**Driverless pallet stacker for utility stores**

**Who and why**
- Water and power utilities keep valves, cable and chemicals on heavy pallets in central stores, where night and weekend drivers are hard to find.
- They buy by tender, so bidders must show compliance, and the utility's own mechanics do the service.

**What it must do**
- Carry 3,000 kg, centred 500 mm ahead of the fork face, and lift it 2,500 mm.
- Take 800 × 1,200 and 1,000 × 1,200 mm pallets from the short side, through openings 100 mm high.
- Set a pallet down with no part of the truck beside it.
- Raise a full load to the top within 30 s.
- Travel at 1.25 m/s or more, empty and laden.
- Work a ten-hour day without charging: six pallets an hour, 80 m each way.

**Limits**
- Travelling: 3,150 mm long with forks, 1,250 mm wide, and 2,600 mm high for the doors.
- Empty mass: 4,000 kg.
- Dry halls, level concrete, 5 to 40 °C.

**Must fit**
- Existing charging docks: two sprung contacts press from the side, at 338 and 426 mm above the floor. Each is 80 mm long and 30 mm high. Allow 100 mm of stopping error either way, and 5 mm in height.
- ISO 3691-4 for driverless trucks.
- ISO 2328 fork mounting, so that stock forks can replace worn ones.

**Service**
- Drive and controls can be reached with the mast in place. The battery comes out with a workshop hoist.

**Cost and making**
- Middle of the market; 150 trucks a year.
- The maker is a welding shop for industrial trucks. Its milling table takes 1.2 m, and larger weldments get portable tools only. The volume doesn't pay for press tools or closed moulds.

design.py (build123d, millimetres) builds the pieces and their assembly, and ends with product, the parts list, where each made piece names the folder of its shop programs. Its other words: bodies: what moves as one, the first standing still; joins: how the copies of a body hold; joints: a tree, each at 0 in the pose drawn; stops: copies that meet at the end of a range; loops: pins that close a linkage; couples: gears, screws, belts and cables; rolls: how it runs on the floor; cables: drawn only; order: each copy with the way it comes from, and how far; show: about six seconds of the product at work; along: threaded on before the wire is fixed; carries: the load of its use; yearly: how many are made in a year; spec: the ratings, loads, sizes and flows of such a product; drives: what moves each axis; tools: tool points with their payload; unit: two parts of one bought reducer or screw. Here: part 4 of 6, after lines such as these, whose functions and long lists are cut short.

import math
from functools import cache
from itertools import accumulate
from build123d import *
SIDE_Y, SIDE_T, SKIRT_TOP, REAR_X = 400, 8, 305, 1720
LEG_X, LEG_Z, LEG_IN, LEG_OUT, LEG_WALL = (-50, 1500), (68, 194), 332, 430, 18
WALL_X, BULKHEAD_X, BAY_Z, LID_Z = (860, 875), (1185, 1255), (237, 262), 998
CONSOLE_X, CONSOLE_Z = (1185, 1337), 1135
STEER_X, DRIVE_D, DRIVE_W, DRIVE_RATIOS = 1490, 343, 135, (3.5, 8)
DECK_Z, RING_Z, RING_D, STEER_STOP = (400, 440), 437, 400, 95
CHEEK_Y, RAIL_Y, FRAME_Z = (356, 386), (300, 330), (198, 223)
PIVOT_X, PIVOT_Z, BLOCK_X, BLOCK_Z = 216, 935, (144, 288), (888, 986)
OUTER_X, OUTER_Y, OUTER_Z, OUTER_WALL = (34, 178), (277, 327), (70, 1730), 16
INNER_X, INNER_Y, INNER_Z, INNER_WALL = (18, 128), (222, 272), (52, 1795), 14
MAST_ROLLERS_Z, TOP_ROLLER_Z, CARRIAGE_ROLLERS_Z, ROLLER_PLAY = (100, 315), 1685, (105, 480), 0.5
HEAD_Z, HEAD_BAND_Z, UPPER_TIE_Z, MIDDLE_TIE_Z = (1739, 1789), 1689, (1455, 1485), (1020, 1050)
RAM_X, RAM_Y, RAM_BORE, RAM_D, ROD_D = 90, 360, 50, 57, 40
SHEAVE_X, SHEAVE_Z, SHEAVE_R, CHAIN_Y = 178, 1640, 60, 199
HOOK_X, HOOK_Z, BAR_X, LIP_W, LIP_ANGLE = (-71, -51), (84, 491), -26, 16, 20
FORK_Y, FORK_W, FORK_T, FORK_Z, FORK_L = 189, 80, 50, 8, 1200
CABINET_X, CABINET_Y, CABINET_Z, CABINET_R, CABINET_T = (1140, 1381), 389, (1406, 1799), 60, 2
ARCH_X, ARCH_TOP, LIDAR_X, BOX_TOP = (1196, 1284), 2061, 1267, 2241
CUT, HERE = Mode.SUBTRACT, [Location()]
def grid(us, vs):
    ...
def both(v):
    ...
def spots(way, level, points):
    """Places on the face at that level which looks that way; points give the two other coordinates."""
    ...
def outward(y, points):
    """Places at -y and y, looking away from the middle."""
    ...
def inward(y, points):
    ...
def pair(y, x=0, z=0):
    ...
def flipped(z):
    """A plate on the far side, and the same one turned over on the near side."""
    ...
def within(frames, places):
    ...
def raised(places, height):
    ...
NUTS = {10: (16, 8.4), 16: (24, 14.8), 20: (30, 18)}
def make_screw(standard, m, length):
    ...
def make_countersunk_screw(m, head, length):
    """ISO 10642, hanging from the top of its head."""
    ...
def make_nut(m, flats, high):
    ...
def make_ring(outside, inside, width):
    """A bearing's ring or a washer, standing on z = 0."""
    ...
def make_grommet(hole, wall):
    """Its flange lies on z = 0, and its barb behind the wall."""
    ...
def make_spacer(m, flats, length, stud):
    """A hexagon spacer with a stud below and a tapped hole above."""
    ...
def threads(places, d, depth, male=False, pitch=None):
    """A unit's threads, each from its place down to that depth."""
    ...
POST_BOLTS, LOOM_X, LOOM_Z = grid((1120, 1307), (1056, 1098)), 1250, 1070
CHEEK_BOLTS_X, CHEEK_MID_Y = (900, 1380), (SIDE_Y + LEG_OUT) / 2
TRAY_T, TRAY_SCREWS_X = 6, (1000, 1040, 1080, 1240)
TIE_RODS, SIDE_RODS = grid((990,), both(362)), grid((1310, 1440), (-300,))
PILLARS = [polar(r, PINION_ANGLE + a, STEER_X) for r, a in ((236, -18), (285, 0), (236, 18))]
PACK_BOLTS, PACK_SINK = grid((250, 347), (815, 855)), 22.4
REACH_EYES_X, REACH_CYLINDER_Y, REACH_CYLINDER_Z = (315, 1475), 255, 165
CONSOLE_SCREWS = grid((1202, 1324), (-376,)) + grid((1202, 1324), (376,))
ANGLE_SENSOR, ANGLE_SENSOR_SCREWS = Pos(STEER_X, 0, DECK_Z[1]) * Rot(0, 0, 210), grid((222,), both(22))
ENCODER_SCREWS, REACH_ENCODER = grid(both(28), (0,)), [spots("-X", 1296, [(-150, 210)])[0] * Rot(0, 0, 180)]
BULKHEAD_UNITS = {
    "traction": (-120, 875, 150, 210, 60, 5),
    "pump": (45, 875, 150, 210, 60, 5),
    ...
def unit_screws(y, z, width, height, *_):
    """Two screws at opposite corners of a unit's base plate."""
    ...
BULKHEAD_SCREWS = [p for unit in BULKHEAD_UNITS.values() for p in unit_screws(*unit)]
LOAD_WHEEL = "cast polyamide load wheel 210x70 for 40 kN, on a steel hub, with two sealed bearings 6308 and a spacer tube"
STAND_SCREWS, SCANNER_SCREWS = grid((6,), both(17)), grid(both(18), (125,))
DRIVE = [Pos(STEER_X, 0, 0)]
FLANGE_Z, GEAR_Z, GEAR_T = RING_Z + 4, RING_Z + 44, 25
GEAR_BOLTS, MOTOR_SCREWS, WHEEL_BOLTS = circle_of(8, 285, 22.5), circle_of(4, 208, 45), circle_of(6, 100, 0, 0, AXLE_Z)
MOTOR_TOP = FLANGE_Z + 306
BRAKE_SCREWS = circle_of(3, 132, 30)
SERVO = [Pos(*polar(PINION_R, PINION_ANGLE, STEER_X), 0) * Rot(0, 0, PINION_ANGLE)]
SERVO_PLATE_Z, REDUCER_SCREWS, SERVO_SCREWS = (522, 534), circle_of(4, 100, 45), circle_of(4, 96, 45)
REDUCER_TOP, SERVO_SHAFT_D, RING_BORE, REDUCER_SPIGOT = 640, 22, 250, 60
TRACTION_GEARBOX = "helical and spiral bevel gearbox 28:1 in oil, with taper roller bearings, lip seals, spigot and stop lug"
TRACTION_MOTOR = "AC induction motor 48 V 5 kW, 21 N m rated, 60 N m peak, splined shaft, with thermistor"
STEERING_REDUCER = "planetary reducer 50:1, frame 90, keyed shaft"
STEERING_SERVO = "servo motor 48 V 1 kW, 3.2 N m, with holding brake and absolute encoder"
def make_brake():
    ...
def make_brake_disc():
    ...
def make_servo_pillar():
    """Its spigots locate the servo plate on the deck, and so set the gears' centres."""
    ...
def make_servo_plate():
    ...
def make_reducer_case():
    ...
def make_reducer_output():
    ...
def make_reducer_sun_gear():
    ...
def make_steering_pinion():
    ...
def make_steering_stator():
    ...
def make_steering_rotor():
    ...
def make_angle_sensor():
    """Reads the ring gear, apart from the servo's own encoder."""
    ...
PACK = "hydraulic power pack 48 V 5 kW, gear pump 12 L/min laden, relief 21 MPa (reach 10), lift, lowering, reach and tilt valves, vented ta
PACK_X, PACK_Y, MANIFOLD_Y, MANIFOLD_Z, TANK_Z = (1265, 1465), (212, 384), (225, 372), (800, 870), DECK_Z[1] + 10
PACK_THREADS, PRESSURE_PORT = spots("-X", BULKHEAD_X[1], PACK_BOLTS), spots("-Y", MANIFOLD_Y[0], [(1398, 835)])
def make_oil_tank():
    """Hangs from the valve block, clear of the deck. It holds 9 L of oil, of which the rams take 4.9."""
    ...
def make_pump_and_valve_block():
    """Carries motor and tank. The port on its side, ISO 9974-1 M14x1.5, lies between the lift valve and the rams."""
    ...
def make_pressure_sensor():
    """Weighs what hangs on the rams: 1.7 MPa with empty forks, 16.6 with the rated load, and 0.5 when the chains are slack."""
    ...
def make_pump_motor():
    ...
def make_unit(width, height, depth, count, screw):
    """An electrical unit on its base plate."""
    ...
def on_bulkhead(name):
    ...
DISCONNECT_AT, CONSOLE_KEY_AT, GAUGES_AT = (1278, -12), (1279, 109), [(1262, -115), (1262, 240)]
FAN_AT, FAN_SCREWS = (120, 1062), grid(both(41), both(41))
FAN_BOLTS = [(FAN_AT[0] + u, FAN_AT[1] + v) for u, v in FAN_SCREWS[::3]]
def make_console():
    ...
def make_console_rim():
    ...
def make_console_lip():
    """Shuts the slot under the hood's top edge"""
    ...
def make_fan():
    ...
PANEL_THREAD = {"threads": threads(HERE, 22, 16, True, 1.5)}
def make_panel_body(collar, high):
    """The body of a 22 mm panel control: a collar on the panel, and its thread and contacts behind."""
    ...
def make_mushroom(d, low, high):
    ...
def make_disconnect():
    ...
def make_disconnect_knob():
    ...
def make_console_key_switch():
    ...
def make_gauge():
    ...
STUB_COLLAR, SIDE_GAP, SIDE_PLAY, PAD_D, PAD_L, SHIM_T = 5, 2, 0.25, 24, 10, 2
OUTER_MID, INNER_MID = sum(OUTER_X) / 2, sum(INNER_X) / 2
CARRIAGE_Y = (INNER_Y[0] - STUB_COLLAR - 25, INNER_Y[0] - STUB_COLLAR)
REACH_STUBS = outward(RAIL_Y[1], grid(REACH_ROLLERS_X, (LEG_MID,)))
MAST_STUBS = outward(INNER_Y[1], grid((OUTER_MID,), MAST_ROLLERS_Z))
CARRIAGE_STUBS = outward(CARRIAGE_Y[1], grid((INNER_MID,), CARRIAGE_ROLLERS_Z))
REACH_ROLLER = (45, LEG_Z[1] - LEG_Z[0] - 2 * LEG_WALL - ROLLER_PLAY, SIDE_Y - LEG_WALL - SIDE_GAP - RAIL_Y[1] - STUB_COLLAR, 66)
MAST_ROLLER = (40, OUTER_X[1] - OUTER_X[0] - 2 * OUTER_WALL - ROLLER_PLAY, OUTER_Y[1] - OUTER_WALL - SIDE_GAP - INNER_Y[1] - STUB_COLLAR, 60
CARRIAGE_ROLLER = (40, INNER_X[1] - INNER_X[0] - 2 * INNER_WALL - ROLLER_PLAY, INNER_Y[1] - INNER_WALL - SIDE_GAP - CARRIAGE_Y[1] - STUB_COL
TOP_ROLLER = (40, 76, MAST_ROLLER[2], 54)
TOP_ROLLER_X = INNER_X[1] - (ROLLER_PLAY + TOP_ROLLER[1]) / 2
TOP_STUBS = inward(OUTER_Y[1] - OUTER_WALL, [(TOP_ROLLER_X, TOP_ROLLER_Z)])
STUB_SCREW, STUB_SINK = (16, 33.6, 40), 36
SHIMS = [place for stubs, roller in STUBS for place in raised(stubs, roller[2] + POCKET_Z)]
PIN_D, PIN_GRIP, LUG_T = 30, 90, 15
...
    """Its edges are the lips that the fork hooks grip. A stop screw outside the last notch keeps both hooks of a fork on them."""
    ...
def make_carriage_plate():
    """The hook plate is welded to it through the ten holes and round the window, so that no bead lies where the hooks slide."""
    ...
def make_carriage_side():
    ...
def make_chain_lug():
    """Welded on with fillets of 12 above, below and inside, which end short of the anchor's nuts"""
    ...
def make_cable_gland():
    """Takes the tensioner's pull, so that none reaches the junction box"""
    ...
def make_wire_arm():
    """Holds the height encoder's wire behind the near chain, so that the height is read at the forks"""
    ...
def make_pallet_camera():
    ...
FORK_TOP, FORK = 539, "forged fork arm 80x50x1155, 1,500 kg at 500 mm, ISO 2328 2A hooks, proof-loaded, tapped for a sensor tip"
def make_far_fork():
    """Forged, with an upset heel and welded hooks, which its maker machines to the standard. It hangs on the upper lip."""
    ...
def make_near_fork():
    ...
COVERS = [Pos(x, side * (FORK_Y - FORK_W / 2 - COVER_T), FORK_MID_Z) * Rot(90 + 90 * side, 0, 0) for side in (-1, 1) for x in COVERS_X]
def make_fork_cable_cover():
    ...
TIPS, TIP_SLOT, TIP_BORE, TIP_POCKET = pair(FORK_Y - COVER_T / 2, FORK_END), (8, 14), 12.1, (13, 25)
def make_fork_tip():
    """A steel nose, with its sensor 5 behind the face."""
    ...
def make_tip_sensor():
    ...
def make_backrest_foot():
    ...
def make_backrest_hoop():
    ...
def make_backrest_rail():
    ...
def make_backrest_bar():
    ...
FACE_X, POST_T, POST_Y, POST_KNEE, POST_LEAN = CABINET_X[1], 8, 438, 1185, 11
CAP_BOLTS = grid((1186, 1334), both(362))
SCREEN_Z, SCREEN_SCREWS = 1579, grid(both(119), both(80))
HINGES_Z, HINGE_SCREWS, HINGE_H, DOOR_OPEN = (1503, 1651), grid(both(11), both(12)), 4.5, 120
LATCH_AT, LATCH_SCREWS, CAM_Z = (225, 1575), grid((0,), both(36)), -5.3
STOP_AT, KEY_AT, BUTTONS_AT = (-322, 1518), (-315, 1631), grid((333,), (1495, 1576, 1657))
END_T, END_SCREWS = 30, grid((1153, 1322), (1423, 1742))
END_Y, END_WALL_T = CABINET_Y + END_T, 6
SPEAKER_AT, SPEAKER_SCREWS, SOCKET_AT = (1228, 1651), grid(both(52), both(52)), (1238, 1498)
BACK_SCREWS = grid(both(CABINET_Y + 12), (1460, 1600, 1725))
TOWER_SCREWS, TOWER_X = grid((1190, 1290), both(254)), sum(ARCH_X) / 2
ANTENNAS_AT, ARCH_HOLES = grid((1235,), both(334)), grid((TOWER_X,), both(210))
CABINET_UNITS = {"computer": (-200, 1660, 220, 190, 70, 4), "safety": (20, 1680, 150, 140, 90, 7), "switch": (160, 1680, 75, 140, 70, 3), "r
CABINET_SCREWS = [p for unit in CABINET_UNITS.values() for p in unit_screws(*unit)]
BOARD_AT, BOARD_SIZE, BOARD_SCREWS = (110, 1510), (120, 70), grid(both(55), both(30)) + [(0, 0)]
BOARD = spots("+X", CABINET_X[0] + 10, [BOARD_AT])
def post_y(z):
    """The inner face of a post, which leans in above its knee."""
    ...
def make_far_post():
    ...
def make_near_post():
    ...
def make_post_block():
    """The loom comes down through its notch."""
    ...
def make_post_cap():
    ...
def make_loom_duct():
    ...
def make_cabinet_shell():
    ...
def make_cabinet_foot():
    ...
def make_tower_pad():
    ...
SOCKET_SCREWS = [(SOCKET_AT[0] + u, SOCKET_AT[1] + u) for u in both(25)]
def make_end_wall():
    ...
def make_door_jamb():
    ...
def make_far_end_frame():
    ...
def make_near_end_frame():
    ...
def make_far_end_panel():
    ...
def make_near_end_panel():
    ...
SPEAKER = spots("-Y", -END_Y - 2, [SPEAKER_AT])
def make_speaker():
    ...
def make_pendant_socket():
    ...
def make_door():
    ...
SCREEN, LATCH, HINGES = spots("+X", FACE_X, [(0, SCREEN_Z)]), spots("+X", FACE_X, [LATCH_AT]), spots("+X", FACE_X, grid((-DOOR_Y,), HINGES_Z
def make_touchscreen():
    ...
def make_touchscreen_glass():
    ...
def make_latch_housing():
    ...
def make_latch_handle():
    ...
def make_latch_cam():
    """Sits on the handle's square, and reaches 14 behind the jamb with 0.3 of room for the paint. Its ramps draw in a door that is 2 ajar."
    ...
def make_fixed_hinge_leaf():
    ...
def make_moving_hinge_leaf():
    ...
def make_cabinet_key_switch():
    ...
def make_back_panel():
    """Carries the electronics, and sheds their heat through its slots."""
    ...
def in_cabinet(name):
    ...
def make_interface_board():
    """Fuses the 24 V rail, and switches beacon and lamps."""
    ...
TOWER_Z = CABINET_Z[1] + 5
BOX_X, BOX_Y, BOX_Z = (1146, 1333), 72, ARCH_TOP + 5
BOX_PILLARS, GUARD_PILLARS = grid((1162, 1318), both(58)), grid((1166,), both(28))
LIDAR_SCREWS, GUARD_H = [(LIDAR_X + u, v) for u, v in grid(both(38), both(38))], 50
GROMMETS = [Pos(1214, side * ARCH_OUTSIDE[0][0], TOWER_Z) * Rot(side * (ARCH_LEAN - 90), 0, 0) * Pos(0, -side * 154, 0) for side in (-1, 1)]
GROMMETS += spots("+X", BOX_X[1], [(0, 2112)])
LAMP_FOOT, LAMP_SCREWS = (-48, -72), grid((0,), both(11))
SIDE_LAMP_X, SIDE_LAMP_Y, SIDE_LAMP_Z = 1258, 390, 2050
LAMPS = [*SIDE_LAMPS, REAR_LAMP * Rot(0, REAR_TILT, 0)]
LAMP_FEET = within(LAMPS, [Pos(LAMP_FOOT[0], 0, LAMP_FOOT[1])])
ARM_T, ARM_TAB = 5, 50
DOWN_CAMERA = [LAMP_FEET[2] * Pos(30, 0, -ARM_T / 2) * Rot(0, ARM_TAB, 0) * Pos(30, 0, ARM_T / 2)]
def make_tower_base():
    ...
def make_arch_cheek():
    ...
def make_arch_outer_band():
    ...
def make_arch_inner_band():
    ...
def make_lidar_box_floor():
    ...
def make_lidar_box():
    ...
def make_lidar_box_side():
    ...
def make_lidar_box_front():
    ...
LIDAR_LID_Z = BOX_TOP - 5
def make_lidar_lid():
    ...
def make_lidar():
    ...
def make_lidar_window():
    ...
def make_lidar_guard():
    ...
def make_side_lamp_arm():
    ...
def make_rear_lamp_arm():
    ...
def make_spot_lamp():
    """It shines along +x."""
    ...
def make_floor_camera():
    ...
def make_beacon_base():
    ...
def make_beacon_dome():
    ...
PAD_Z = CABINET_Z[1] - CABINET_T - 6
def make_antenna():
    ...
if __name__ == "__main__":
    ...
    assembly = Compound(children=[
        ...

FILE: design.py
        Pos(STEER_X, 0, MOTOR_TOP) * make_brake(),  # Brake-1
        Pos(STEER_X, 0, MOTOR_TOP) * make_brake_disc(),  # Brake disc-1
        *[place * make_screw("ISO4762", 6, 60) for place in within(DRIVE, spots("+Z", MOTOR_TOP + 50, BRAKE_SCREWS))],  # Brake screw
        *[place * make_servo_pillar() for place in spots("+Z", DECK_Z[1], PILLARS)],  # Servo pillar
        *[place * make_servo_plate() for place in SERVO],  # Servo plate
        *[place * make_ring(20, 10.5, 2) for place in spots("+Z", SERVO_PLATE_Z[1], PILLARS)],  # Pillar washer
        *[place * make_screw("ISO4762", 10, 120) for place in spots("+Z", SERVO_PLATE_Z[1] + 2, PILLARS)],  # Pillar bolt
        *[place * make_reducer_case() for place in SERVO],  # Reducer case
        *[place * make_reducer_output() for place in SERVO],  # Reducer output
        *[place * make_reducer_sun_gear() for place in SERVO],  # Reducer sun gear
        *[place * make_screw("ISO4762", 6, 20) for place in within(SERVO, spots("+Z", SERVO_PLATE_Z[1] + 10, REDUCER_SCREWS))],  # Reducer screw
        *[place * make_steering_pinion() for place in raised(SERVO, GEAR_Z)],  # Steering pinion
        *[place * make_screw("ISO4026", 6, 8) for place in within(SERVO, spots("+X", SERVO_SHAFT_D / 2 + 10.5, [(0, GEAR_Z + 32)]))],  # Pinion set screw
        *[place * make_steering_stator() for place in raised(SERVO, REDUCER_TOP)],  # Steering stator
        *[place * make_steering_rotor() for place in raised(SERVO, REDUCER_TOP)],  # Steering rotor
        *[place * make_screw("ISO4762", 6, 20) for place in within(SERVO, spots("+Z", REDUCER_TOP + 10, SERVO_SCREWS))],  # Servo screw
        ANGLE_SENSOR * make_angle_sensor(),  # Angle sensor-1
        *[place * make_screw("ISO4762", 8, 20) for place in within([ANGLE_SENSOR], spots("+Z", 6, ANGLE_SENSOR_SCREWS))],  # Angle sensor screw
        Location() * make_oil_tank(),  # Oil tank-1
        Location() * make_pump_and_valve_block(),  # Pump and valve block-1
        Pos(1345, 298, MANIFOLD_Z[1]) * make_pump_motor(),  # Pump motor-1
        *[place * make_countersunk_screw(10, PACK_SINK, 90) for place in spots("-X", BULKHEAD_X[0], PACK_BOLTS)],  # Pack screw
        *[place * make_pressure_sensor() for place in PRESSURE_PORT],  # Pressure sensor
        *[place * make_unit(*BULKHEAD_UNITS["traction"][2:], 6) for place in on_bulkhead("traction")],  # Traction controller
        *[place * make_unit(*BULKHEAD_UNITS["pump"][2:], 6) for place in on_bulkhead("pump")],  # Pump controller
        *[place * make_unit(*BULKHEAD_UNITS["steering"][2:], 6) for place in on_bulkhead("steering")],  # Steering controller
        *[place * make_unit(*BULKHEAD_UNITS["converter"][2:], 6) for place in on_bulkhead("converter")],  # Converter
        *[place * make_unit(*BULKHEAD_UNITS["contactor"][2:], 6) for place in on_bulkhead("contactor")],  # Contactor
        *[place * make_unit(*BULKHEAD_UNITS["fuse"][2:], 6) for place in on_bulkhead("fuse")],  # Main fuse
        *[place * make_unit(*BULKHEAD_UNITS["branch"][2:], 6) for place in on_bulkhead("branch")],  # Steering fuse
        *[place * make_unit(*BULKHEAD_UNITS["hub"][2:], 6) for place in on_bulkhead("hub")],  # Sensor hub
        *[place * make_screw("ISO4762", 6, 14) for place in spots("+X", BULKHEAD_X[1] + 4, BULKHEAD_SCREWS)],  # Controller screw
        Location() * make_console(),  # Console-1
        Location() * make_console_rim(),  # Console rim-1
        Pos(CONSOLE_X[1], 0, CONSOLE_Z) * make_console_lip(),  # Console lip-1
        *[place * make_screw("ISO7380", 5, 12) for place in spots("+Z", CONSOLE_Z, CONSOLE_SCREWS)],  # Console screw
        *[place * make_fan() for place in spots("+X", CONSOLE_X[0] + 3, [FAN_AT])],  # Fan
        *[place * make_screw("ISO7380", 4, 35) for place in spots("-X", CONSOLE_X[0], FAN_BOLTS)],  # Fan screw
        *[place * make_nut(4, 7, 5) for place in spots("+X", CONSOLE_X[0] + 28, FAN_BOLTS)],  # Fan nut
        *[place * make_disconnect() for place in spots("+Z", CONSOLE_Z, [DISCONNECT_AT])],  # Disconnect
        *[place * make_disconnect_knob() for place in spots("+Z", CONSOLE_Z, [DISCONNECT_AT])],  # Disconnect knob
        *[place * make_console_key_switch() for place in spots("+Z", CONSOLE_Z, [CONSOLE_KEY_AT])],  # Console key switch
        *[place * make_gauge() for place in spots("+Z", CONSOLE_Z, GAUGES_AT)],  # Gauge
        *[place * make_reach_stub() for place in REACH_STUBS],  # Reach stub
        *[place * make_roller_stub() for place in MAST_STUBS],  # Roller stub
        *[place * make_carriage_stub() for place in CARRIAGE_STUBS],  # Carriage stub
        *[place * make_top_stub() for place in TOP_STUBS],  # Top stub
        *[place * make_countersunk_screw(*STUB_SCREW) for place in outward(OUTER_Y[1] - (STUB_SINK - STUB_SCREW[1]) / 2, [(TOP_ROLLER_X, TOP_ROLLER_Z)])],  # Stub screw
        *[place * make_ring(22, 16, SHIM_T) for place in SHIMS],  # Side shim
        *[place * make_side_pad() for place in raised(SHIMS, SHIM_T)],  # Side pad
        *[place * make_roller(*REACH_ROLLER) for place in raised(REACH_STUBS, STUB_COLLAR)],  # Reach roller
        *[place * make_roller(*MAST_ROLLER) for place in raised(MAST_STUBS, STUB_COLLAR)],  # Mast roller
        *[place * make_roller(*CARRIAGE_ROLLER) for place in raised(CARRIAGE_STUBS, STUB_COLLAR)],  # Carriage roller
        *[place * make_roller(*TOP_ROLLER) for place in raised(TOP_STUBS, STUB_COLLAR)],  # Top roller
        *[place * make_pivot_pin() for place in PINS],  # Pivot pin
        *[place * make_end_washer() for place in END_WASHERS],  # End washer
        *[place * make_screw("ISO4017", 12, 25) for place in raised(END_WASHERS, 6)],  # End bolt
        *[place * make_reach_rail() for place in pair(sum(RAIL_Y) / 2)],  # Reach rail
        Location() * make_reach_floor(),  # Reach floor-1
        *[place * make_reach_cheek() for place in pair(CHEEK_MID)],  # Reach cheek
        *[place * make_cheek_root() for place in pair(CHEEK_Y[0] - 20)],  # Cheek root
        *[place * make_trunnion_dowel() for place in spots("+Z", BLOCK_Z[0] - 18, grid(DOWELS_X, both(CHEEK_MID)))],  # Trunnion dowel
        *[place * make_line_grommet() for place in [spots("+X", x, [(y, 0)])[0] for x, y in LINE_BRACKETS]],  # Line grommet
        Location() * make_frame_line_bracket(),  # Frame line bracket-1
        Location() * make_tray_line_bracket(),  # Tray line bracket-1
        Location() * make_line_tray(),  # Line tray-1
        *[place * make_chain_guide() for place in flipped(LEG_Z[0] + TROUGH_H / 2)],  # Chain guide
        Pos(LOOP_X, 0, 0) * make_energy_chain(),  # Energy chain-1
        *[place * make_screw("ISO4017", 10, 25) for place in spots("-Z", LEG_Z[0] - TRAY_T, grid(TRAY_SCREWS_X, both(CHEEK_MID_Y)))],  # Tray screw
        Location() * make_cross_plate(),  # Cross plate-1
        *[place * make_frame_lug() for place in pair(LUG_Y, *TILT_PINS[1])],  # Frame lug
        *[place * make_trunnion_block() for place in [Pos(PIVOT_X, -CHEEK_MID, PIVOT_Z) * Rot(0, 0, 180), Pos(PIVOT_X, CHEEK_MID, PIVOT_Z)]],  # Trunnion block
        *[place * make_trunnion_bush() for place in outward(CHEEK_Y[0], [(PIVOT_X, PIVOT_Z)])],  # Trunnion bush
        *[place * make_trunnion_ball() for place in outward(CHEEK_Y[0], [(PIVOT_X, PIVOT_Z)])],  # Trunnion ball
        *[place * make_ring(50, 40.1, 5.8) for place in outward(OUTER_Y[1] + 20, [(PIVOT_X, PIVOT_Z)])],  # Trunnion shim
        *[place * make_screw("ISO4762", 16, 130) for place in spots("+Z", BLOCK_Z[1], grid(BLOCK_BOLTS_X, both(CHEEK_MID)))],  # Trunnion bolt
        *[place * make_reach_barrel() for place in pair(REACH_CYLINDER_Y, REACH_EYES_X[1], REACH_CYLINDER_Z)],  # Reach barrel
        *[place * make_reach_rod() for place in pair(REACH_CYLINDER_Y, REACH_EYES_X[0], REACH_CYLINDER_Z)],  # Reach rod
        *[place * make_eye_spacer() for place in EYE_SPACERS],  # Eye spacer
        *[place * make_screw("ISO4017", 20, 90) for place in EYE_BOLTS],  # Eye bolt
        Pos(TILT_PINS[1][0], 0, TILT_PINS[1][1]) * make_tilt_barrel(),  # Tilt barrel-1
        Pos(TILT_PINS[0][0], 0, TILT_PINS[0][1]) * make_tilt_rod(),  # Tilt rod-1
        Pos(OUTER_MID, OUTER_Y[1], 0) * make_far_outer_upright(),  # Far outer upright-1
        Pos(OUTER_MID, -OUTER_Y[1], 0) * make_near_outer_upright(),  # Near outer upright-1
        Location() * make_foot_tie(),  # Foot tie-1
        *[place * make_mast_lug() for place in pair(LUG_Y, *TILT_PINS[0])],  # Mast lug
        Location() * make_middle_tie(),  # Middle tie-1
        Location() * make_upper_tie(),  # Upper tie-1
        Location() * make_far_gusset(),  # Far gusset-1
        Location() * make_near_gusset(),  # Near gusset-1
        *[place * make_trunnion_plate() for place in pair(OUTER_Y[1] + 10, PIVOT_X, PIVOT_Z)],  # Trunnion plate
        *[place * make_trunnion_pin() for place in outward(OUTER_Y[1], [(PIVOT_X, PIVOT_Z)])],  # Trunnion pin
        *[place * make_ram_seat() for place in [Pos(RAM_X, -RAM_Y, RAM_FOOT_Z) * Rot(0, 0, 180), Pos(RAM_X, RAM_Y, RAM_FOOT_Z)]],  # Ram seat
        *[place * make_seat_knee() for place in [Pos(RAM_X, 0, 0) * Rot(0, 0, 180), Pos(RAM_X, 0, 0)]],  # Seat knee
        *[place * make_ram_saddle() for place in SADDLES],  # Ram saddle
        *[place * make_ram_strap() for place in SADDLES],  # Ram strap
        *[place * make_screw("ISO4762", 6, 10) for place in within(SADDLES, spots("+Y", EAR_Y + STRAP_T, EAR_SCREWS))],  # Ram strap screw
        Location() * make_cable_guard(),  # Cable guard-1
        *[place * make_guard_plate() for place in spots("+X", TIE_REAR_X + 4, GUARD_SCREWS)],  # Guard plate
        *[place * make_screw("ISO7380", 6, 18) for place in spots("+X", TIE_REAR_X + 8, GUARD_SCREWS)],  # Cable guard screw
        *[place * make_tensioner_housing() for place in TENSIONERS],  # Tensioner housing
        *[place * make_tensioner_slider() for place in TENSIONERS],  # Tensioner slider
        *[place * make_conduit() for place in pair(OUTER_Y[1] + 7, CONDUIT_X)],  # Conduit
        *[place * make_encoder_plate() for place in REACH_ENCODER],  # Encoder plate
        *[place * make_wire_encoder() for place in ENCODERS],  # Wire encoder
        *[place * make_screw("ISO4762", 5, 12) for place in within(ENCODERS, spots("+Z", 4, ENCODER_SCREWS))],  # Encoder screw
        *[place * make_unit(*TILT_SENSOR[2:], 5) for place in TILT_SENSOR_AT],  # Tilt sensor
        *[place * make_screw("ISO4762", 5, 12) for place in within(TILT_SENSOR_AT, spots("+Z", 4, unit_screws(*TILT_SENSOR)))],  # Tilt sensor screw
        *[place * make_ram_base() for place in RAMS],  # Ram base
        *[place * make_ram_barrel() for place in RAMS],  # Ram barrel
        *[place * make_ram_collar() for place in raised(RAMS, BARREL_TOP)],  # Ram collar
        *[place * make_ram_gland() for place in pair(RAM_Y, RAM_X, RAM_FOOT_Z + BARREL_TOP)],  # Ram gland
        *[place * make_rod_wiper() for place in raised(RAMS, BARREL_TOP + 29.1)],  # Rod wiper
        *[place * make_guide_strip(ROD_D + 3, ROD_D + 0.08, 14.8) for place in raised(RAMS, BARREL_TOP + ROD_GUIDE_Z[0] + 0.1)],  # Rod guide
        *[place * make_piston() for place in raised(RAMS, PISTON_Z)],  # Piston
        *[place * make_piston_seal() for place in raised(RAMS, PISTON_Z + SEAL_Z + 0.2)],  # Piston seal
        *[place * make_guide_strip(RAM_BORE, RAM_BORE - 3, GUIDE_W) for place in within(RAMS, [Pos(0, 0, PISTON_Z + z + 0.15) for z in GUIDES_Z])],  # Guide strip
        *[place * make_ram_rod() for place in raised(RAMS, PISTON_Z + PISTON_H)],  # Ram rod
        *[place * make_rod_sleeve() for place in pair(RAM_Y, RAM_X, HEAD_Z[0])],  # Rod sleeve
        *[place * make_ring(37, 13, 3) for place in pair(RAM_Y, RAM_X, HEAD_Z[1] + ROD_END_PLAY)],  # Rod washer
        *[place * make_screw("ISO4762", 12, 75) for place in pair(RAM_Y, RAM_X, HEAD_Z[1] + ROD_END_PLAY + 3)],  # Rod bolt
        *[place * make_ring(24, 16.7, PORT_SEAL_T) for place in within(RAMS, spots("+X", PORT_FACE, [(0, RAM_PORT_Z)]))],  # Port seal
        *[place * make_ram_elbow() for place in raised(RAMS, RAM_PORT_Z)],  # Ram elbow
        *[place * make_pipe_clip() for place in raised(RAMS, PIPE_CLIP_Z)],  # Pipe clip
        Location() * make_near_lift_pipe(),  # Near lift pipe-1
        Location() * make_far_lift_pipe(),  # Far lift pipe-1
        Pos(PIPE_X, TEE_Y, MIDDLE_TIE_Z[1]) * make_pipe_tee(),  # Pipe tee-1
        Pos(PIPE_X, PIPE_CLAMP_Y, MIDDLE_TIE_Z[1]) * make_pipe_clamp(),  # Pipe clamp-1
        *[place * make_screw("ISO4762", 6, 55) for place in spots("+Z", PIPE_Z + 12, PIPE_SCREWS)],  # Pipe screw
        Pos(INNER_MID, INNER_Y[1], 0) * make_far_inner_upright(),  # Far inner upright-1
        Pos(INNER_MID, -INNER_Y[1], 0) * make_near_inner_upright(),  # Near inner upright-1
        *[place * make_screw("ISO4762", 8, 12) for place in spots("-X", INNER_X[0], [(side, z) for y, z in HEAD_SCREWS for side in both(y)])],  # Upright screw
        *[place * make_track_bar() for place in pair(sum(TRACK_Y) / 2, INNER_X[1])],  # Track bar
        Location() * make_inner_tie(),  # Inner tie-1
        *[place * make_stub_pad() for place in [*flipped(MAST_ROLLERS_Z[0]), *flipped(MAST_ROLLERS_Z[1])]],  # Stub pad
        *[place * make_mast_shoe() for place in pair(INNER_MID_Y)],  # Mast shoe
        *[place * make_screw("ISO4762", 8, 22) for place in spots("-Z", INNER_Z[0] - 8, grid(SHOE_SCREWS_X, both(INNER_MID_Y)))],  # Shoe screw
        *[place * make_carriage_stop() for place in pair(INNER_Y[1] - INNER_WALL - 15, INNER_MID, CARRIAGE_STOP_Z)],  # Carriage stop
        Location() * make_head_plate(),  # Head plate-1
        Location() * make_head_band(),  # Head band-1
        Pos(SHEAVE_X, SHEAVE_Y - LUG_Y, SHEAVE_Z) * make_round_hanger(),  # Round hanger-1
        *[place * make_sheave_hanger() for place in [*pair(SHEAVE_Y + LUG_Y, SHEAVE_X, SHEAVE_Z), Pos(SHEAVE_X, LUG_Y - SHEAVE_Y, SHEAVE_Z)]],  # Sheave hanger
        *[place * make_chain_guard() for place in [Pos(SHEAVE_X, 0, 0) * Rot(0, 0, 180), Pos(SHEAVE_X, 0, 0)]],  # Chain guard
        *[place * make_sheave() for place in SHEAVES],  # Sheave
        *[place * make_ring(42, PIN_D, 34) for place in raised(SHEAVES, -17)],  # Sheave bearing inner
        *[place * make_ring(55, 42.06, 34) for place in raised(SHEAVES, -17)],  # Sheave bearing outer
        *[place * make_sheave_spacer() for place in within(SHEAVES, [Pos(0, 0, -17 - SPACER_L), Pos(0, 0, 17)])],  # Sheave spacer
        *[place * make_anchor(235) for place in spots("+Z", FIXED_ANCHOR_Z, FIXED_ANCHORS)],  # Fixed anchor
        *[place * make_anchor(140) for place in spots("+Z", CARRIAGE_ANCHOR_Z, CARRIAGE_ANCHORS)],  # Carriage anchor
        *[place * make_nut(16, *NUTS[16]) for place in ANCHOR_NUTS + raised(ANCHOR_NUTS, NUTS[16][1])],  # Anchor nut
        *[place * make_nut(16, 24, 8) for place in spots("+Z", UPPER_TIE_Z[1], FIXED_ANCHORS) + spots("+Z", CHAIN_LUG_Z[1], CARRIAGE_ANCHORS)],  # Anchor jam nut
        Location() * make_hook_plate(),  # Hook plate-1
        Location() * make_carriage_plate(),  # Carriage plate-1
        *[place * make_carriage_side() for place in pair(sum(CARRIAGE_Y) / 2)],  # Carriage side
        *[place * make_chain_lug() for place in within([Pos(ANCHORS_X[0], 0, 0)], flipped(sum(CHAIN_LUG_Z) / 2))],  # Chain lug
        Pos(ANCHORS_X[0], CABLE_Y, CHAIN_LUG_Z[1]) * make_cable_gland(),  # Cable gland-1
        Location() * make_wire_arm(),  # Wire arm-1
        *[place * make_screw("ISO4762", 5, 12) for place in spots("+Y", WIRE_ARM_T - CARRIAGE_Y[0], WIRE_ARM_SCREWS)],  # Wire arm screw
        *[place * make_unit(*JUNCTION[2:], 5) for place in spots("-Y", CARRIAGE_Y[0], [JUNCTION[:2]])],  # Junction box
        *[place * make_screw("ISO4762", 5, 12) for place in spots("-Y", CARRIAGE_Y[0] - 4, unit_screws(*JUNCTION))],  # Junction screw

        *[place * make_pallet_camera() for place in CAMERA_AT],  # Pallet camera
        *[place * make_unit(*PALLET_SENSOR[2:], 5) for place in PALLET_SENSOR_AT],  # Pallet sensor
        *[place * make_screw("ISO4762", 5, 12) for place in within(CAMERA_AT, spots("+Z", 4, CAMERA_SCREWS)) + within(PALLET_SENSOR_AT, spots("+Z", 4, unit_screws(*PALLET_SENSOR)))],  # Pallet camera screw
        Pos(0, FORK_Y, 0) * make_far_fork(),  # Far fork-1
        Pos(0, -FORK_Y, 0) * make_near_fork(),  # Near fork-1
        *[place * make_screw("ISO4017", 12, 60) for place in spots("+Z", FORK_TOP, grid((LOCK_X,), both(FORK_Y)))],  # Fork lock screw
        *[place * make_screw("ISO4762", 12, 16) for place in spots("-X", HOOK_X[0], FORK_STOPS)],  # Fork stop screw
        *[place * make_fork_cable_cover() for place in COVERS],  # Fork cable cover
        *[place * make_screw("ISO7380", 4, 16) for place in inward(FORK_Y - FORK_W / 2 - COVER_T, COVER_SCREWS)],  # Cover screw
        *[place * make_fork_tip() for place in TIPS],  # Fork tip
        *[place * make_ring(12, 6.4, 1.6) for place in within(TIPS, spots("-X", -20, TIP_SCREWS))],  # Tip washer
        *[place * make_screw("ISO4762", 6, 30) for place in within(TIPS, spots("-X", -21.6, TIP_SCREWS))],  # Tip screw
        *[place * make_tip_sensor() for place in within(TIPS, spots("-X", -40, [(0, FORK_MID_Z)]))],  # Tip sensor
        *[place * make_backrest_foot() for place in pair(CARRIAGE_END_Y + 6)],  # Backrest foot
        Location() * make_backrest_hoop(),  # Backrest hoop-1
        Location() * make_backrest_rail(),  # Backrest rail-1
        *[place * make_backrest_bar() for place in [Pos(BACKREST_X[1] - 13, (k + 0.5) * BAR_PITCH, RAIL_Z + 6) for k in range(-3, 3)]],  # Backrest bar
        *[place * make_screw("ISO4762", 10, 30) for place in outward(CARRIAGE_END_Y + 12, BACKREST_BOLTS)],  # Backrest bolt
        Location() * make_far_post(),  # Far post-1
        Location() * make_near_post(),  # Near post-1
        *[place * make_post_block() for place in pair((SIDE_Y + POST_Y) / 2)],  # Post block
        *[place * make_post_cap() for place in flipped(CABINET_Z[0] - 4)],  # Post cap
        *[place * make_screw("ISO7380", 10, 65) for place in outward(POST_Y + POST_T, POST_BOLTS)],  # Post bolt
        Pos(LOOM_X, post_y(CABINET_Z[0] - 8), CABINET_Z[0] - 8) * Rot(POST_LEAN, 0, 0) * Pos(0, -20, 0) * make_loom_duct(),  # Loom duct-1
        Location() * make_cabinet_shell(),  # Cabinet shell-1
        *[place * make_cabinet_foot() for place in flipped(CABINET_Z[0] + CABINET_T + 4)],  # Cabinet foot
        *[place * make_screw("ISO4762", 8, 18) for place in spots("-Z", CABINET_Z[0] - 8, CAP_BOLTS)],  # Cabinet bolt
        Location() * make_tower_pad(),  # Tower pad-1
        *[place * make_end_wall() for place in pair(CABINET_Y - END_WALL_T / 2)],  # End wall
        Location() * make_door_jamb(),  # Door jamb-1
        Pos(0, CABINET_Y, 0) * make_far_end_frame(),  # Far end frame-1
        Pos(0, -CABINET_Y, 0) * make_near_end_frame(),  # Near end frame-1
        Pos(0, END_Y + 1, 0) * make_far_end_panel(),  # Far end panel-1
        Pos(0, -END_Y - 1, 0) * make_near_end_panel(),  # Near end panel-1
        *[place * make_screw("ISO7380", 5, 40) for place in outward(END_Y + 2, END_SCREWS)],  # End screw
        *[place * make_speaker() for place in SPEAKER],  # Speaker
        *[place * make_screw("ISO7380", 4, 16) for place in within(SPEAKER, spots("+Z", 8, SPEAKER_SCREWS))],  # Speaker screw
        *[place * make_nut(4, 7, 5) for place in within(SPEAKER, spots("-Z", -2, SPEAKER_SCREWS))],  # Speaker nut
        *[place * make_pendant_socket() for place in spots("-Y", -CABINET_Y, [SOCKET_AT])],  # Pendant socket
        *[place * make_screw("ISO4762", 4, 8) for place in spots("-Y", -CABINET_Y - 3, SOCKET_SCREWS)],  # Socket screw
        Location() * make_door(),  # Door-1
        *[place * make_touchscreen() for place in SCREEN],  # Touchscreen
        *[place * make_touchscreen_glass() for place in SCREEN],  # Touchscreen glass
        *[place * make_latch_housing() for place in LATCH],  # Latch housing
        *[place * make_latch_handle() for place in LATCH],  # Latch handle
        *[place * make_latch_cam() for place in LATCH],  # Latch cam
        *[place * make_ring(9, 4.3, 0.8) for place in within(LATCH, spots("-Z", CAM_Z - 3, [(0, 0)]))],  # Latch washer
        *[place * make_screw("ISO4762", 4, 8) for place in within(LATCH, spots("-Z", CAM_Z - 3.8, [(0, 0)]))],  # Latch cam screw
        *[place * make_screw("ISO7380", 4, 6) for place in within(SCREEN, spots("-Z", -CABINET_T, SCREEN_SCREWS)) + within(LATCH, spots("-Z", -CABINET_T, LATCH_SCREWS))],  # Door screw
        *[place * make_fixed_hinge_leaf() for place in HINGES],  # Fixed hinge leaf
        *[place * make_moving_hinge_leaf() for place in HINGES],  # Moving hinge leaf
        *[place * make_screw("ISO7380", 4, 12) for place in within(HINGES, spots("+Z", 3, HINGE_SCREWS))],  # Hinge screw
        *[place * make_nut(4, 7, 5) for place in within(HINGES, spots("-Z", -CABINET_T, HINGE_SCREWS))],  # Hinge nut
        *[place * make_panel_body(30, 12) for place in spots("+X", FACE_X, [STOP_AT])],  # Stop button body
        *[place * make_mushroom(40, 12, 36) for place in spots("+X", FACE_X, [STOP_AT])],  # Stop button knob
        *[place * make_cabinet_key_switch() for place in spots("+X", FACE_X, [KEY_AT])],  # Cabinet key switch
        *[place * make_panel_body(29, 6) for place in spots("+X", FACE_X, BUTTONS_AT[::2])],  # White button
        *[place * make_panel_body(29, 6) for place in spots("+X", FACE_X, BUTTONS_AT[1:2])],  # Green button
        *[place * make_nut(22, 28, 6) for place in spots("-X", FACE_X - CABINET_T, [STOP_AT, KEY_AT, *BUTTONS_AT]) + spots("+Z", CONSOLE_Z, [DISCONNECT_AT]) + spots("-Z", CONSOLE_Z - 3, [CONSOLE_KEY_AT])],  # Panel nut
        Location() * make_back_panel(),  # Back panel-1
        *[place * make_screw("ISO7380", 5, 14) for place in spots("-X", CABINET_X[0] - 4, BACK_SCREWS)],  # Back screw
        *[place * make_unit(*CABINET_UNITS["computer"][2:], 4) for place in in_cabinet("computer")],  # Computer
        *[place * make_unit(*CABINET_UNITS["safety"][2:], 4) for place in in_cabinet("safety")],  # Safety controller
        *[place * make_unit(*CABINET_UNITS["switch"][2:], 4) for place in in_cabinet("switch")],  # Network switch
        *[place * make_unit(*CABINET_UNITS["radio"][2:], 4) for place in in_cabinet("radio")],  # Radio
        *[place * make_screw("ISO4762", 4, 8) for place in spots("+X", CABINET_X[0] + 4, CABINET_SCREWS)],  # Unit screw
        *[place * make_interface_board() for place in BOARD],  # Interface board
        *[place * make_spacer(3, 5.5, 10, 4) for place in within(BOARD, spots("+Z", -10, BOARD_SCREWS))],  # Board spacer
        *[place * make_screw("ISO4762", 3, 8) for place in within(BOARD, spots("+Z", 1.6, BOARD_SCREWS))],  # Board screw
        Location() * make_tower_base(),  # Tower base-1
        *[place * make_screw("ISO7380", 6, 14) for place in spots("+Z", TOWER_Z, TOWER_SCREWS)],  # Tower screw
        *[place * make_arch_cheek() for place in [Pos(ARCH_X[0], 0, 0), Pos(ARCH_X[1] - 3, 0, 0)]],  # Arch cheek
        Location() * make_arch_outer_band(),  # Arch outer band-1
        Location() * make_arch_inner_band(),  # Arch inner band-1
        Location() * make_lidar_box_floor(),  # Lidar box floor-1
        Location() * make_lidar_box(),  # Lidar box-1
        Location() * make_lidar_box_side(),  # Lidar box side-1
        *[place * make_grommet(14, 3) for place in GROMMETS],  # Grommet
        Location() * make_lidar_box_front(),  # Lidar box front-1
        *[place * make_spacer(5, 8, LIDAR_LID_Z - BOX_Z, 5) for place in spots("+Z", BOX_Z, BOX_PILLARS)],  # Box pillar
        Location() * make_lidar_lid(),  # Lidar lid-1
        Location() * make_lidar(),  # Lidar-1
        Pos(LIDAR_X, 0, BOX_TOP + 3) * make_lidar_window(),  # Lidar window-1
        *[place * make_screw("ISO7380", 5, 12) for place in spots("+Z", BOX_TOP, LIDAR_SCREWS)],  # Lidar screw
        *[place * make_screw("ISO7380", 5, 12) for place in spots("+Z", BOX_TOP, BOX_PILLARS)],  # Lidar lid screw
        *[place * make_spacer(5, 10, GUARD_H, 5) for place in spots("+Z", BOX_TOP, GUARD_PILLARS)],  # Guard pillar
        Pos(0, 0, BOX_TOP + GUARD_H) * make_lidar_guard(),  # Lidar guard-1
        *[place * make_screw("ISO7380", 5, 12) for place in spots("+Z", BOX_TOP + GUARD_H + 4, GUARD_PILLARS)],  # Guard screw
        *[place * make_side_lamp_arm() for place in [Pos(SIDE_LAMP_X, 0, 0) * Rot(0, 0, 180), Pos(SIDE_LAMP_X, 0, 0)]],  # Side lamp arm
        Location() * make_rear_lamp_arm(),  # Rear lamp arm-1
        *[place * make_spot_lamp() for place in LAMPS],  # Spot lamp
        *[place * make_screw("ISO4762", 6, 14) for place in within(LAMP_FEET, spots("-Z", -ARM_T, LAMP_SCREWS))],  # Lamp screw
        *[place * make_floor_camera() for place in DOWN_CAMERA],  # Floor camera
        *[place * make_screw("ISO4762", 4, 10) for place in within(DOWN_CAMERA, spots("+Z", 4, grid((0,), both(30))))],  # Floor camera screw
        Pos(TOWER_X, 0, TOWER_Z) * make_beacon_base(),  # Beacon base-1
        Pos(TOWER_X, 0, TOWER_Z + 12) * make_beacon_dome(),  # Beacon dome-1
        *[place * make_nut(20, 30, 10) for place in spots("-Z", PAD_Z, [(TOWER_X, 0)])],  # Beacon nut
        *[place * make_nut(16, 24, 8) for place in spots("-Z", PAD_Z, ANTENNAS_AT)],  # Antenna nut
        *[place * make_grommet(24, TOWER_Z - PAD_Z) for place in spots("-Z", PAD_Z, ARCH_HOLES)],  # Arch grommet
        *[place * make_antenna() for place in spots("+Z", CABINET_Z[1], ANTENNAS_AT)],  # Antenna
    ])


S235, S355, DC01, C45 = "mild steel S235", "structural steel S355", "steel DC01", "steel C45"
# The rollers' tracks are hot-rolled profiles of manganese steel, bought with a certified yield of 450 MPa or more, and used as rolled.
TRACK_STEEL = "case-hardening steel 16MnCr5"
GREY, BLACK, FORK_GREY, ORANGE = "#3c3c3e paint", "#252527 paint", "#3a3a3c paint", "#ff8800 paint"
ORANGE_PLASTIC, RED = "#ff8800 plastic", "#d81410 plastic"

PIECES = {
    "Hood": {"folder": "hood", "material": "ABS", "finish": ORANGE_PLASTIC},
    "Hood hook": {"folder": "hood_hook", "material": "ABS", "finish": ORANGE_PLASTIC},
    "Hood buffer": {"bought": "rubber washer 8.5x24x3", "finish": "black rubber", "grams": 2, "material": "rubber EPDM"},
    "Hood washer": {"bought": "large washer ISO 7093 M8", "finish": "blackened steel", "grams": 6},
    "Hood screw": {"bought": "ISO7380 M8x25", "finish": "blackened steel"},
    "Near side plate": {"folder": "near_side_plate", "material": S355, "finish": GREY},
    "Far side plate": {"folder": "far_side_plate", "material": S355, "finish": GREY},
    "Post nut": {"bought": "ISO4032 M10", "finish": GREY},
    "Side grommet": {"bought": "rubber grommet 44x8", "finish": "black rubber", "grams": 4},
    "Leg channel": {"folder": "leg_channel", "material": TRACK_STEEL, "finish": BLACK},
    "Leg cheek": {"folder": "leg_cheek", "material": S355, "finish": BLACK},
    "Wheel cheek": {"folder": "wheel_cheek", "material": S355, "finish": BLACK},
    "Wheel bridge": {"folder": "wheel_bridge", "material": S355, "finish": BLACK},
    "Near wheel guard": {"folder": "near_wheel_guard", "material": S235, "finish": BLACK},
    "Far wheel guard": {"folder": "far_wheel_guard", "material": S235, "finish": BLACK},
    "Static strap": {"folder": "static_strap", "material": "rubber NR", "finish": "black rubber"},
    "Strap screw": {"bought": "ISO7380 M6x12", "finish": "blackened steel"},
    "Toe tab": {"folder": "toe_tab", "material": S235, "finish": BLACK},
    "Toe tab screw": {"bought": "ISO7380 M5x12", "finish": "blackened steel"},
    "Front wall": {"folder": "front_wall", "material": S355, "finish": GREY},
    "Bay floor": {"folder": "bay_floor", "material": S355, "finish": GREY, "threads": threads(spots("+Z", BAY_Z[1], TIE_RODS), 20, 25)},
    "Bulkhead": {"folder": "bulkhead", "material": S355, "finish": GREY},
    "Drive deck": {"folder": "drive_deck", "material": S355, "finish": GREY, "threads": threads(spots("+Z", DECK_Z[1], SIDE_RODS), 20, 40)},
    "Steering stop": {"folder": "steering_stop", "material": S355, "finish": GREY},
    "Reach lug": {"folder": "reach_lug", "material": S355, "finish": GREY},
    "Rear reach stop": {"folder": "rear_reach_stop", "material": S355, "finish": BLACK},
    "Front reach stop": {"folder": "front_reach_stop", "material": S355, "finish": BLACK},
    "Reach stop screw": {"bought": "ISO4762 M12x35", "finish": "blackened steel"},
    "Skirt grommet": {"bought": "rubber grommet 18x6", "finish": "black rubber", "grams": 2},
    "Far skirt": {"folder": "far_skirt", "material": S235, "finish": GREY},
    "Near skirt": {"folder": "near_skirt", "material": S235, "finish": GREY},
    "Far skirt stay": {"folder": "far_skirt_stay", "material": S355, "finish": GREY},
    "Near skirt stay": {"folder": "near_skirt_stay", "material": S355, "finish": GREY},
    "Skirt door": {"folder": "skirt_door", "material": S235, "finish": GREY},
    "Skirt screw": {"bought": "ISO7380 M8x20", "finish": "blackened steel"},
    "Visor": {"folder": "visor", "material": S235, "finish": BLACK},
    "Visor leg": {"folder": "visor_leg", "material": S235, "finish": BLACK},
    "Shoulder": {"folder": "shoulder", "material": S235, "finish": GREY},
    "Shoulder end": {"folder": "shoulder_end", "material": S235, "finish": GREY},
    "Console lug": {"folder": "console_lug", "material": S235, "finish": GREY},
    "Load wheel": {"bought": LOAD_WHEEL, "finish": "#242426 plastic", "grams": 1700, "material": "PA6"},
    "Wheel hub": {"bought": LOAD_WHEEL, "finish": "steel", "grams": 5000},
    "Wheel spacer": {"bought": LOAD_WHEEL, "finish": "steel", "grams": 750},
    "Wheel axle": {"folder": "wheel_axle", "material": C45, "finish": "blackened steel"},
    "Hub cap": {"folder": "hub_cap", "material": "aluminium 6061-T6", "finish": BLACK},
    "Axle screw": {"bought": "ISO4762 M8x22", "finish": "blackened steel"},
    "Hub cap screw": {"bought": "ISO4017 M8x20", "finish": "blackened steel"},
    "Counterweight slab": {"folder": "counterweight_slab", "material": S235, "finish": GREY},
    "Battery slab": {"folder": "battery_slab", "material": S235, "finish": GREY},
    "Side slab": {"folder": "side_slab", "material": S235, "finish": GREY},
    "Rear slab": {"folder": "rear_slab", "material": S235, "finish": GREY},
    "Heel slab": {"folder": "heel_slab", "material": S235, "finish": GREY},
    "Corner slab": {"folder": "corner_slab", "material": S235, "finish": GREY},
    "Tie rod": {"bought": "ROD M20x410", "finish": "blackened steel"},
    "Side rod": {"bought": "ROD M20x610", "finish": "blackened steel"},
    "Tie rod washer": {"bought": "ISO7089 M20"},
    "Tie rod nut": {"bought": "ISO4032 M20"},
    "Battery": {"bought": "LiFePO4 battery 48 V 300 Ah with protection and management on CAN, 400 A fuse, thermistors, charge relay with enable input and 100 A fuse, keyed plugs and M10 lifting sockets", "finish": "#2c4a78 paint", "grams": 160000},
    "Battery screw": {"bought": "ISO4762 M10x25", "finish": "blackened steel"},
    "Battery lid": {"folder": "battery_lid", "material": DC01, "finish": GREY},
    "Lid screw": {"bought": "ISO7380 M6x12", "finish": "blackened steel"},
    "Charge box half": {"folder": "charge_box_half", "material": S235, "finish": BLACK},
    "Charge spacer": {"bought": "hexagon spacer M6x60, male and female", "finish": "zinc steel", "grams": 32, "threads": threads(HERE, 6, 8, True) + threads([Pos(0, 0, 60)], 6, 18)},
    "Charge face": {"folder": "charge_face", "material": "ABS V0", "finish": ORANGE_PLASTIC},
    "Charge strip": {"folder": "charge_strip", "material": "copper", "finish": "copper"},
    "Charge sleeve": {"folder": "charge_sleeve", "material": "copper", "finish": "copper"},
    "Charge washer": {"bought": "ISO7089 M6", "finish": "blackened steel"},
    "Strip screw": {"bought": "ISO4762 M6x22", "finish": "blackened steel"},
    "Charge face screw": {"bought": "ISO7380 M6x30", "finish": "blackened steel"},
    "Bumper plate": {"folder": "bumper_plate", "material": S355, "finish": BLACK},
    "Bumper bolt": {"bought": "ISO4017 M10x25", "finish": "blackened steel"},
    "Safety edge": {"bought": "pressure-sensitive safety edge, EPDM, 2.9 m, two channels", "finish": "#161618 rubber", "grams": 1900},
    "Scanner stand": {"folder": "scanner_stand", "material": S235, "finish": BLACK},
    "Scanner fender": {"folder": "scanner_fender", "material": S235, "finish": BLACK},
    "Scanner": {"bought": "safety laser scanner 270 degrees, switchable fields to 3 m, 24 V 4 W", "finish": "#2a2a2c paint", "grams": 250, "threads": threads(spots("-X", -30, SCANNER_SCREWS), 4, 8)},
    "Scanner window": {"bought": "safety laser scanner 270 degrees, switchable fields to 3 m, 24 V 4 W", "finish": "#4a1210 plastic", "grams": 40},
    "Scanner screw": {"bought": "ISO4762 M4x8", "finish": "blackened steel"},
    "Stand screw": {"bought": "ISO4762 M6x10", "finish": "blackened steel"},
    "Slewing ring outer": {"bought": "sealed four-point slewing bearing 250x400x44", "finish": "blackened steel", "grams": 11500},
    "Slewing ring inner": {"bought": "sealed four-point slewing bearing 250x400x44", "finish": "blackened steel", "grams": 10500},
    "Slewing ring bolt": {"bought": "ISO4762 M10x60", "finish": "blackened steel"},
    "Gearbox case": {"bought": TRACTION_GEARBOX, "finish": "#55585c paint", "grams": 42000, "threads": threads(spots("+Z", FLANGE_Z, GEAR_BOLTS), 10, 22) + threads(spots("+Z", FLANGE_Z, MOTOR_SCREWS), 8, 18)},
    "Gearbox input": {"bought": TRACTION_GEARBOX, "finish": "steel", "grams": 550},
    "Gearbox layshaft": {"bought": TRACTION_GEARBOX, "finish": "steel", "grams": 4200},
    "Gearbox output": {"bought": TRACTION_GEARBOX, "finish": "steel", "grams": 7500, "threads": threads(spots("-Y", 12, WHEEL_BOLTS), 12, 17)},
    "Drive wheel rim": {"bought": "polyurethane drive wheel 343x135 on an iron rim", "finish": "#55585c paint", "grams": 17000},
    "Drive tyre": {"bought": "polyurethane drive wheel 343x135 on an iron rim", "finish": "#242426 rubber", "grams": 4300},
    "Wheel bolt": {"bought": "ISO4017 M12x35", "finish": "blackened steel"},
    "Ring gear": {"folder": "ring_gear", "material": C45, "finish": "blackened steel"},
    "Ring gear bolt": {"bought": "ISO4762 M10x80", "finish": "blackened steel"},
    "Traction stator": {"bought": TRACTION_MOTOR, "finish": "aluminium", "grams": 27000, "threads": threads(spots("+Z", MOTOR_TOP, BRAKE_SCREWS), 6, 14)},
    "Traction rotor": {"bought": TRACTION_MOTOR, "finish": "steel", "grams": 11000},
    "Motor screw": {"bought": "ISO4762 M8x30", "finish": "blackened steel"},
    "Brake": {"bought": "spring-applied brake 60 N m, 48 V 50 W, with two-channel speed encoder", "finish": "blackened steel", "grams": 5200},
    "Brake disc": {"bought": "spring-applied brake 60 N m, 48 V 50 W, with two-channel speed encoder", "finish": "steel", "grams": 450},
    "Brake screw": {"bought": "ISO4762 M6x60", "finish": "blackened steel"},
    "Servo pillar": {"folder": "servo_pillar", "material": S235, "finish": "zinc steel"},
    "Servo plate": {"folder": "servo_plate", "material": S355, "finish": "zinc steel"},
    "Pillar washer": {"bought": "ISO7089 M10"},
    "Pillar bolt": {"bought": "ISO4762 M10x120", "finish": "blackened steel"},
    "Reducer case": {"bought": STEERING_REDUCER, "finish": "aluminium", "grams": 2600, "threads": threads(spots("+Z", REDUCER_TOP, SERVO_SCREWS), 6, 12)},
    "Reducer output": {"bought": STEERING_REDUCER, "finish": "steel", "grams": 1200},
    "Reducer sun gear": {"bought": STEERING_REDUCER, "finish": "steel", "grams": 150},
    "Reducer screw": {"bought": "ISO4762 M6x20", "finish": "blackened steel"},
    "Steering pinion": {"folder": "steering_pinion", "material": C45, "finish": "blackened steel"},
    "Pinion set screw": {"bought": "ISO4026 M6x8", "finish": "blackened steel"},
    "Steering stator": {"bought": STEERING_SERVO, "finish": "#1c1c1e paint", "grams": 3300},
    "Steering rotor": {"bought": STEERING_SERVO, "finish": "steel", "grams": 900},
    "Servo screw": {"bought": "ISO4762 M6x20", "finish": "blackened steel"},
    "Angle sensor": {"bought": "two-channel gear-tooth sensor with foot, 24 V", "finish": "#26282c plastic", "grams": 180},
    "Angle sensor screw": {"bought": "ISO4762 M8x20", "finish": "blackened steel"},
    "Oil tank": {"bought": PACK, "finish": "#d8d6cc plastic", "grams": 9500},
    "Pump and valve block": {"bought": PACK, "finish": "aluminium", "grams": 11000, "threads": threads(PACK_THREADS, 10, 26) + threads(PRESSURE_PORT, 14, 15, False, 1.5)},
    "Pump motor": {"bought": PACK, "finish": "#1c1c1e paint", "grams": 24000},
    "Pack screw": {"bought": "ISO10642 M10x90", "finish": "blackened steel"},
    "Pressure sensor": {"bought": "two-channel pressure sensor 25 MPa, 0.5%, CANopen Safety, 24 V 1 W, M14x1.5 with seal", "finish": "steel", "grams": 120, "threads": threads(HERE, 14, 12, True, 1.5)},
    "Traction controller": {"bought": "AC motor controller 48 V 350 A, CAN, safe torque off, precharge from its key input, brake output", "finish": "#26282c plastic", "grams": 2900},
    "Pump controller": {"bought": "pump motor controller 48 V 300 A, CAN, safe torque off for motor and valve outputs, precharge from its key input", "finish": "#26282c plastic", "grams": 2900},
    "Steering controller": {"bought": "servo drive 48 V 70 A, CAN, safe torque off, precharge from its key input, brake output", "finish": "#26282c plastic", "grams": 1100},
    "Converter": {"bought": "isolated DC converter 48 V to 24 V, 400 W", "finish": "aluminium", "grams": 900},
    "Contactor": {"bought": "main contactor 48 V 400 A, coil 24 V 12 W, with suppressor and mirror contact", "finish": "#26282c plastic", "grams": 800},
    "Main fuse": {"bought": "fuse holder 80 V with a 400 A main fuse and a 15 A control fuse", "finish": "#d8d6cc plastic", "grams": 220},
    "Steering fuse": {"bought": "fuse holder 80 V with a 50 A fuse", "finish": "#d8d6cc plastic", "grams": 90},
    "Sensor hub": {"bought": "sensor hub 24 V, eleven M12 sockets, with CAN and Ethernet passed through", "finish": "#26282c plastic", "grams": 420},
    "Controller screw": {"bought": "ISO4762 M6x14", "finish": "blackened steel"},
    "Console": {"folder": "console", "material": S235, "finish": BLACK},
    "Console rim": {"folder": "console_rim", "material": S235, "finish": BLACK},
    "Console lip": {"folder": "console_lip", "material": S235, "finish": BLACK},
    "Console screw": {"bought": "ISO7380 M5x12", "finish": "blackened steel"},
    "Fan": {"bought": "fan 92x25, 24 V 3 W", "finish": "black plastic", "grams": 110},
    "Fan screw": {"bought": "ISO7380 M4x35", "finish": "blackened steel"},
    "Fan nut": {"bought": "ISO10511 M4"},
    "Disconnect": {"bought": "emergency disconnect switch 48 V 400 A", "finish": "black plastic", "grams": 520, "threads": threads([Pos(0, 0, 16)], 22, 19, True, 1.5) + threads([Pos(0, 0, 36)], 8, 12, True)},
    "Disconnect knob": {"bought": "mushroom knob 62 mm, M8", "finish": RED, "grams": 40, "threads": threads([Pos(0, 0, 38)], 8, 14)},
    "Console key switch": {"bought": "key switch 22 mm with key, 48 V 10 A", "finish": "black plastic", "grams": 70, **PANEL_THREAD},
    "Gauge": {"bought": "battery gauge and hour meter 48 V, snap-in", "finish": "#101012 plastic", "grams": 80},
    "Reach stub": {"folder": "reach_stub", "material": S355, "finish": BLACK},
    "Roller stub": {"folder": "roller_stub", "material": S355, "finish": BLACK},
    "Carriage stub": {"folder": "carriage_stub", "material": S355, "finish": BLACK},
    "Top stub": {"folder": "top_stub", "material": S355, "finish": "blackened steel"},
    "Stub screw": {"bought": "countersunk screw ISO 10642 M16x40, class 10.9", "finish": "blackened steel", "grams": 75, "threads": threads([Pos(0, 0, -12)], 16, 28, True)},
    "Side shim": {"bought": "shim pack DIN 988 16x22, 2 mm", "finish": "steel", "grams": 3},
    "Side pad": {"folder": "side_pad", "material": "phosphor bronze", "finish": "bronze"},
    "Reach roller": {"bought": "sealed two-row mast roller bearing 45x89.5x45", "finish": "steel", "grams": 1550},
    "Mast roller": {"bought": "sealed mast roller bearing 40x111.5x32", "finish": "steel", "grams": 2000},
    "Carriage roller": {"bought": "sealed mast roller bearing 40x81.5x34", "finish": "steel", "grams": 980},
    "Top roller": {"bought": "sealed mast roller bearing 40x76x32", "finish": "steel", "grams": 750},
    "Pivot pin": {"folder": "pivot_pin", "material": "alloy steel 42CrMo4", "finish": "blackened steel"},
    "End washer": {"folder": "end_washer", "material": S235, "finish": "zinc steel"},
    "End bolt": {"bought": "ISO4017 M12x25", "finish": "blackened steel"},
    "Reach rail": {"folder": "reach_rail", "material": S355, "finish": BLACK},
    "Reach floor": {"folder": "reach_floor", "material": S355, "finish": BLACK},
    "Reach cheek": {"folder": "reach_cheek", "material": S355, "finish": BLACK},
    "Cheek root": {"folder": "cheek_root", "material": S355, "finish": BLACK},
    "Trunnion dowel": {"bought": "ISO2338 10x32", "finish": "steel"},
    "Line grommet": {"bought": "split rubber grommet 59x20x4 for five lines", "finish": "black rubber", "grams": 20},
    "Frame line bracket": {"folder": "frame_line_bracket", "material": S235, "finish": BLACK},
    "Tray line bracket": {"folder": "tray_line_bracket", "material": S235, "finish": BLACK},
    "Line tray": {"folder": "line_tray", "material": S235, "finish": BLACK},
    "Chain guide": {"folder": "chain_guide", "material": S235, "finish": BLACK},
    "Energy chain": {"bought": ENERGY_CHAIN, "finish": "black plastic", "grams": 600},
    "Tray screw": {"bought": "ISO4017 M10x25", "finish": "blackened steel"},
    "Cross plate": {"folder": "cross_plate", "material": S355, "finish": BLACK},
    "Frame lug": {"folder": "frame_lug", "material": S355, "finish": BLACK},
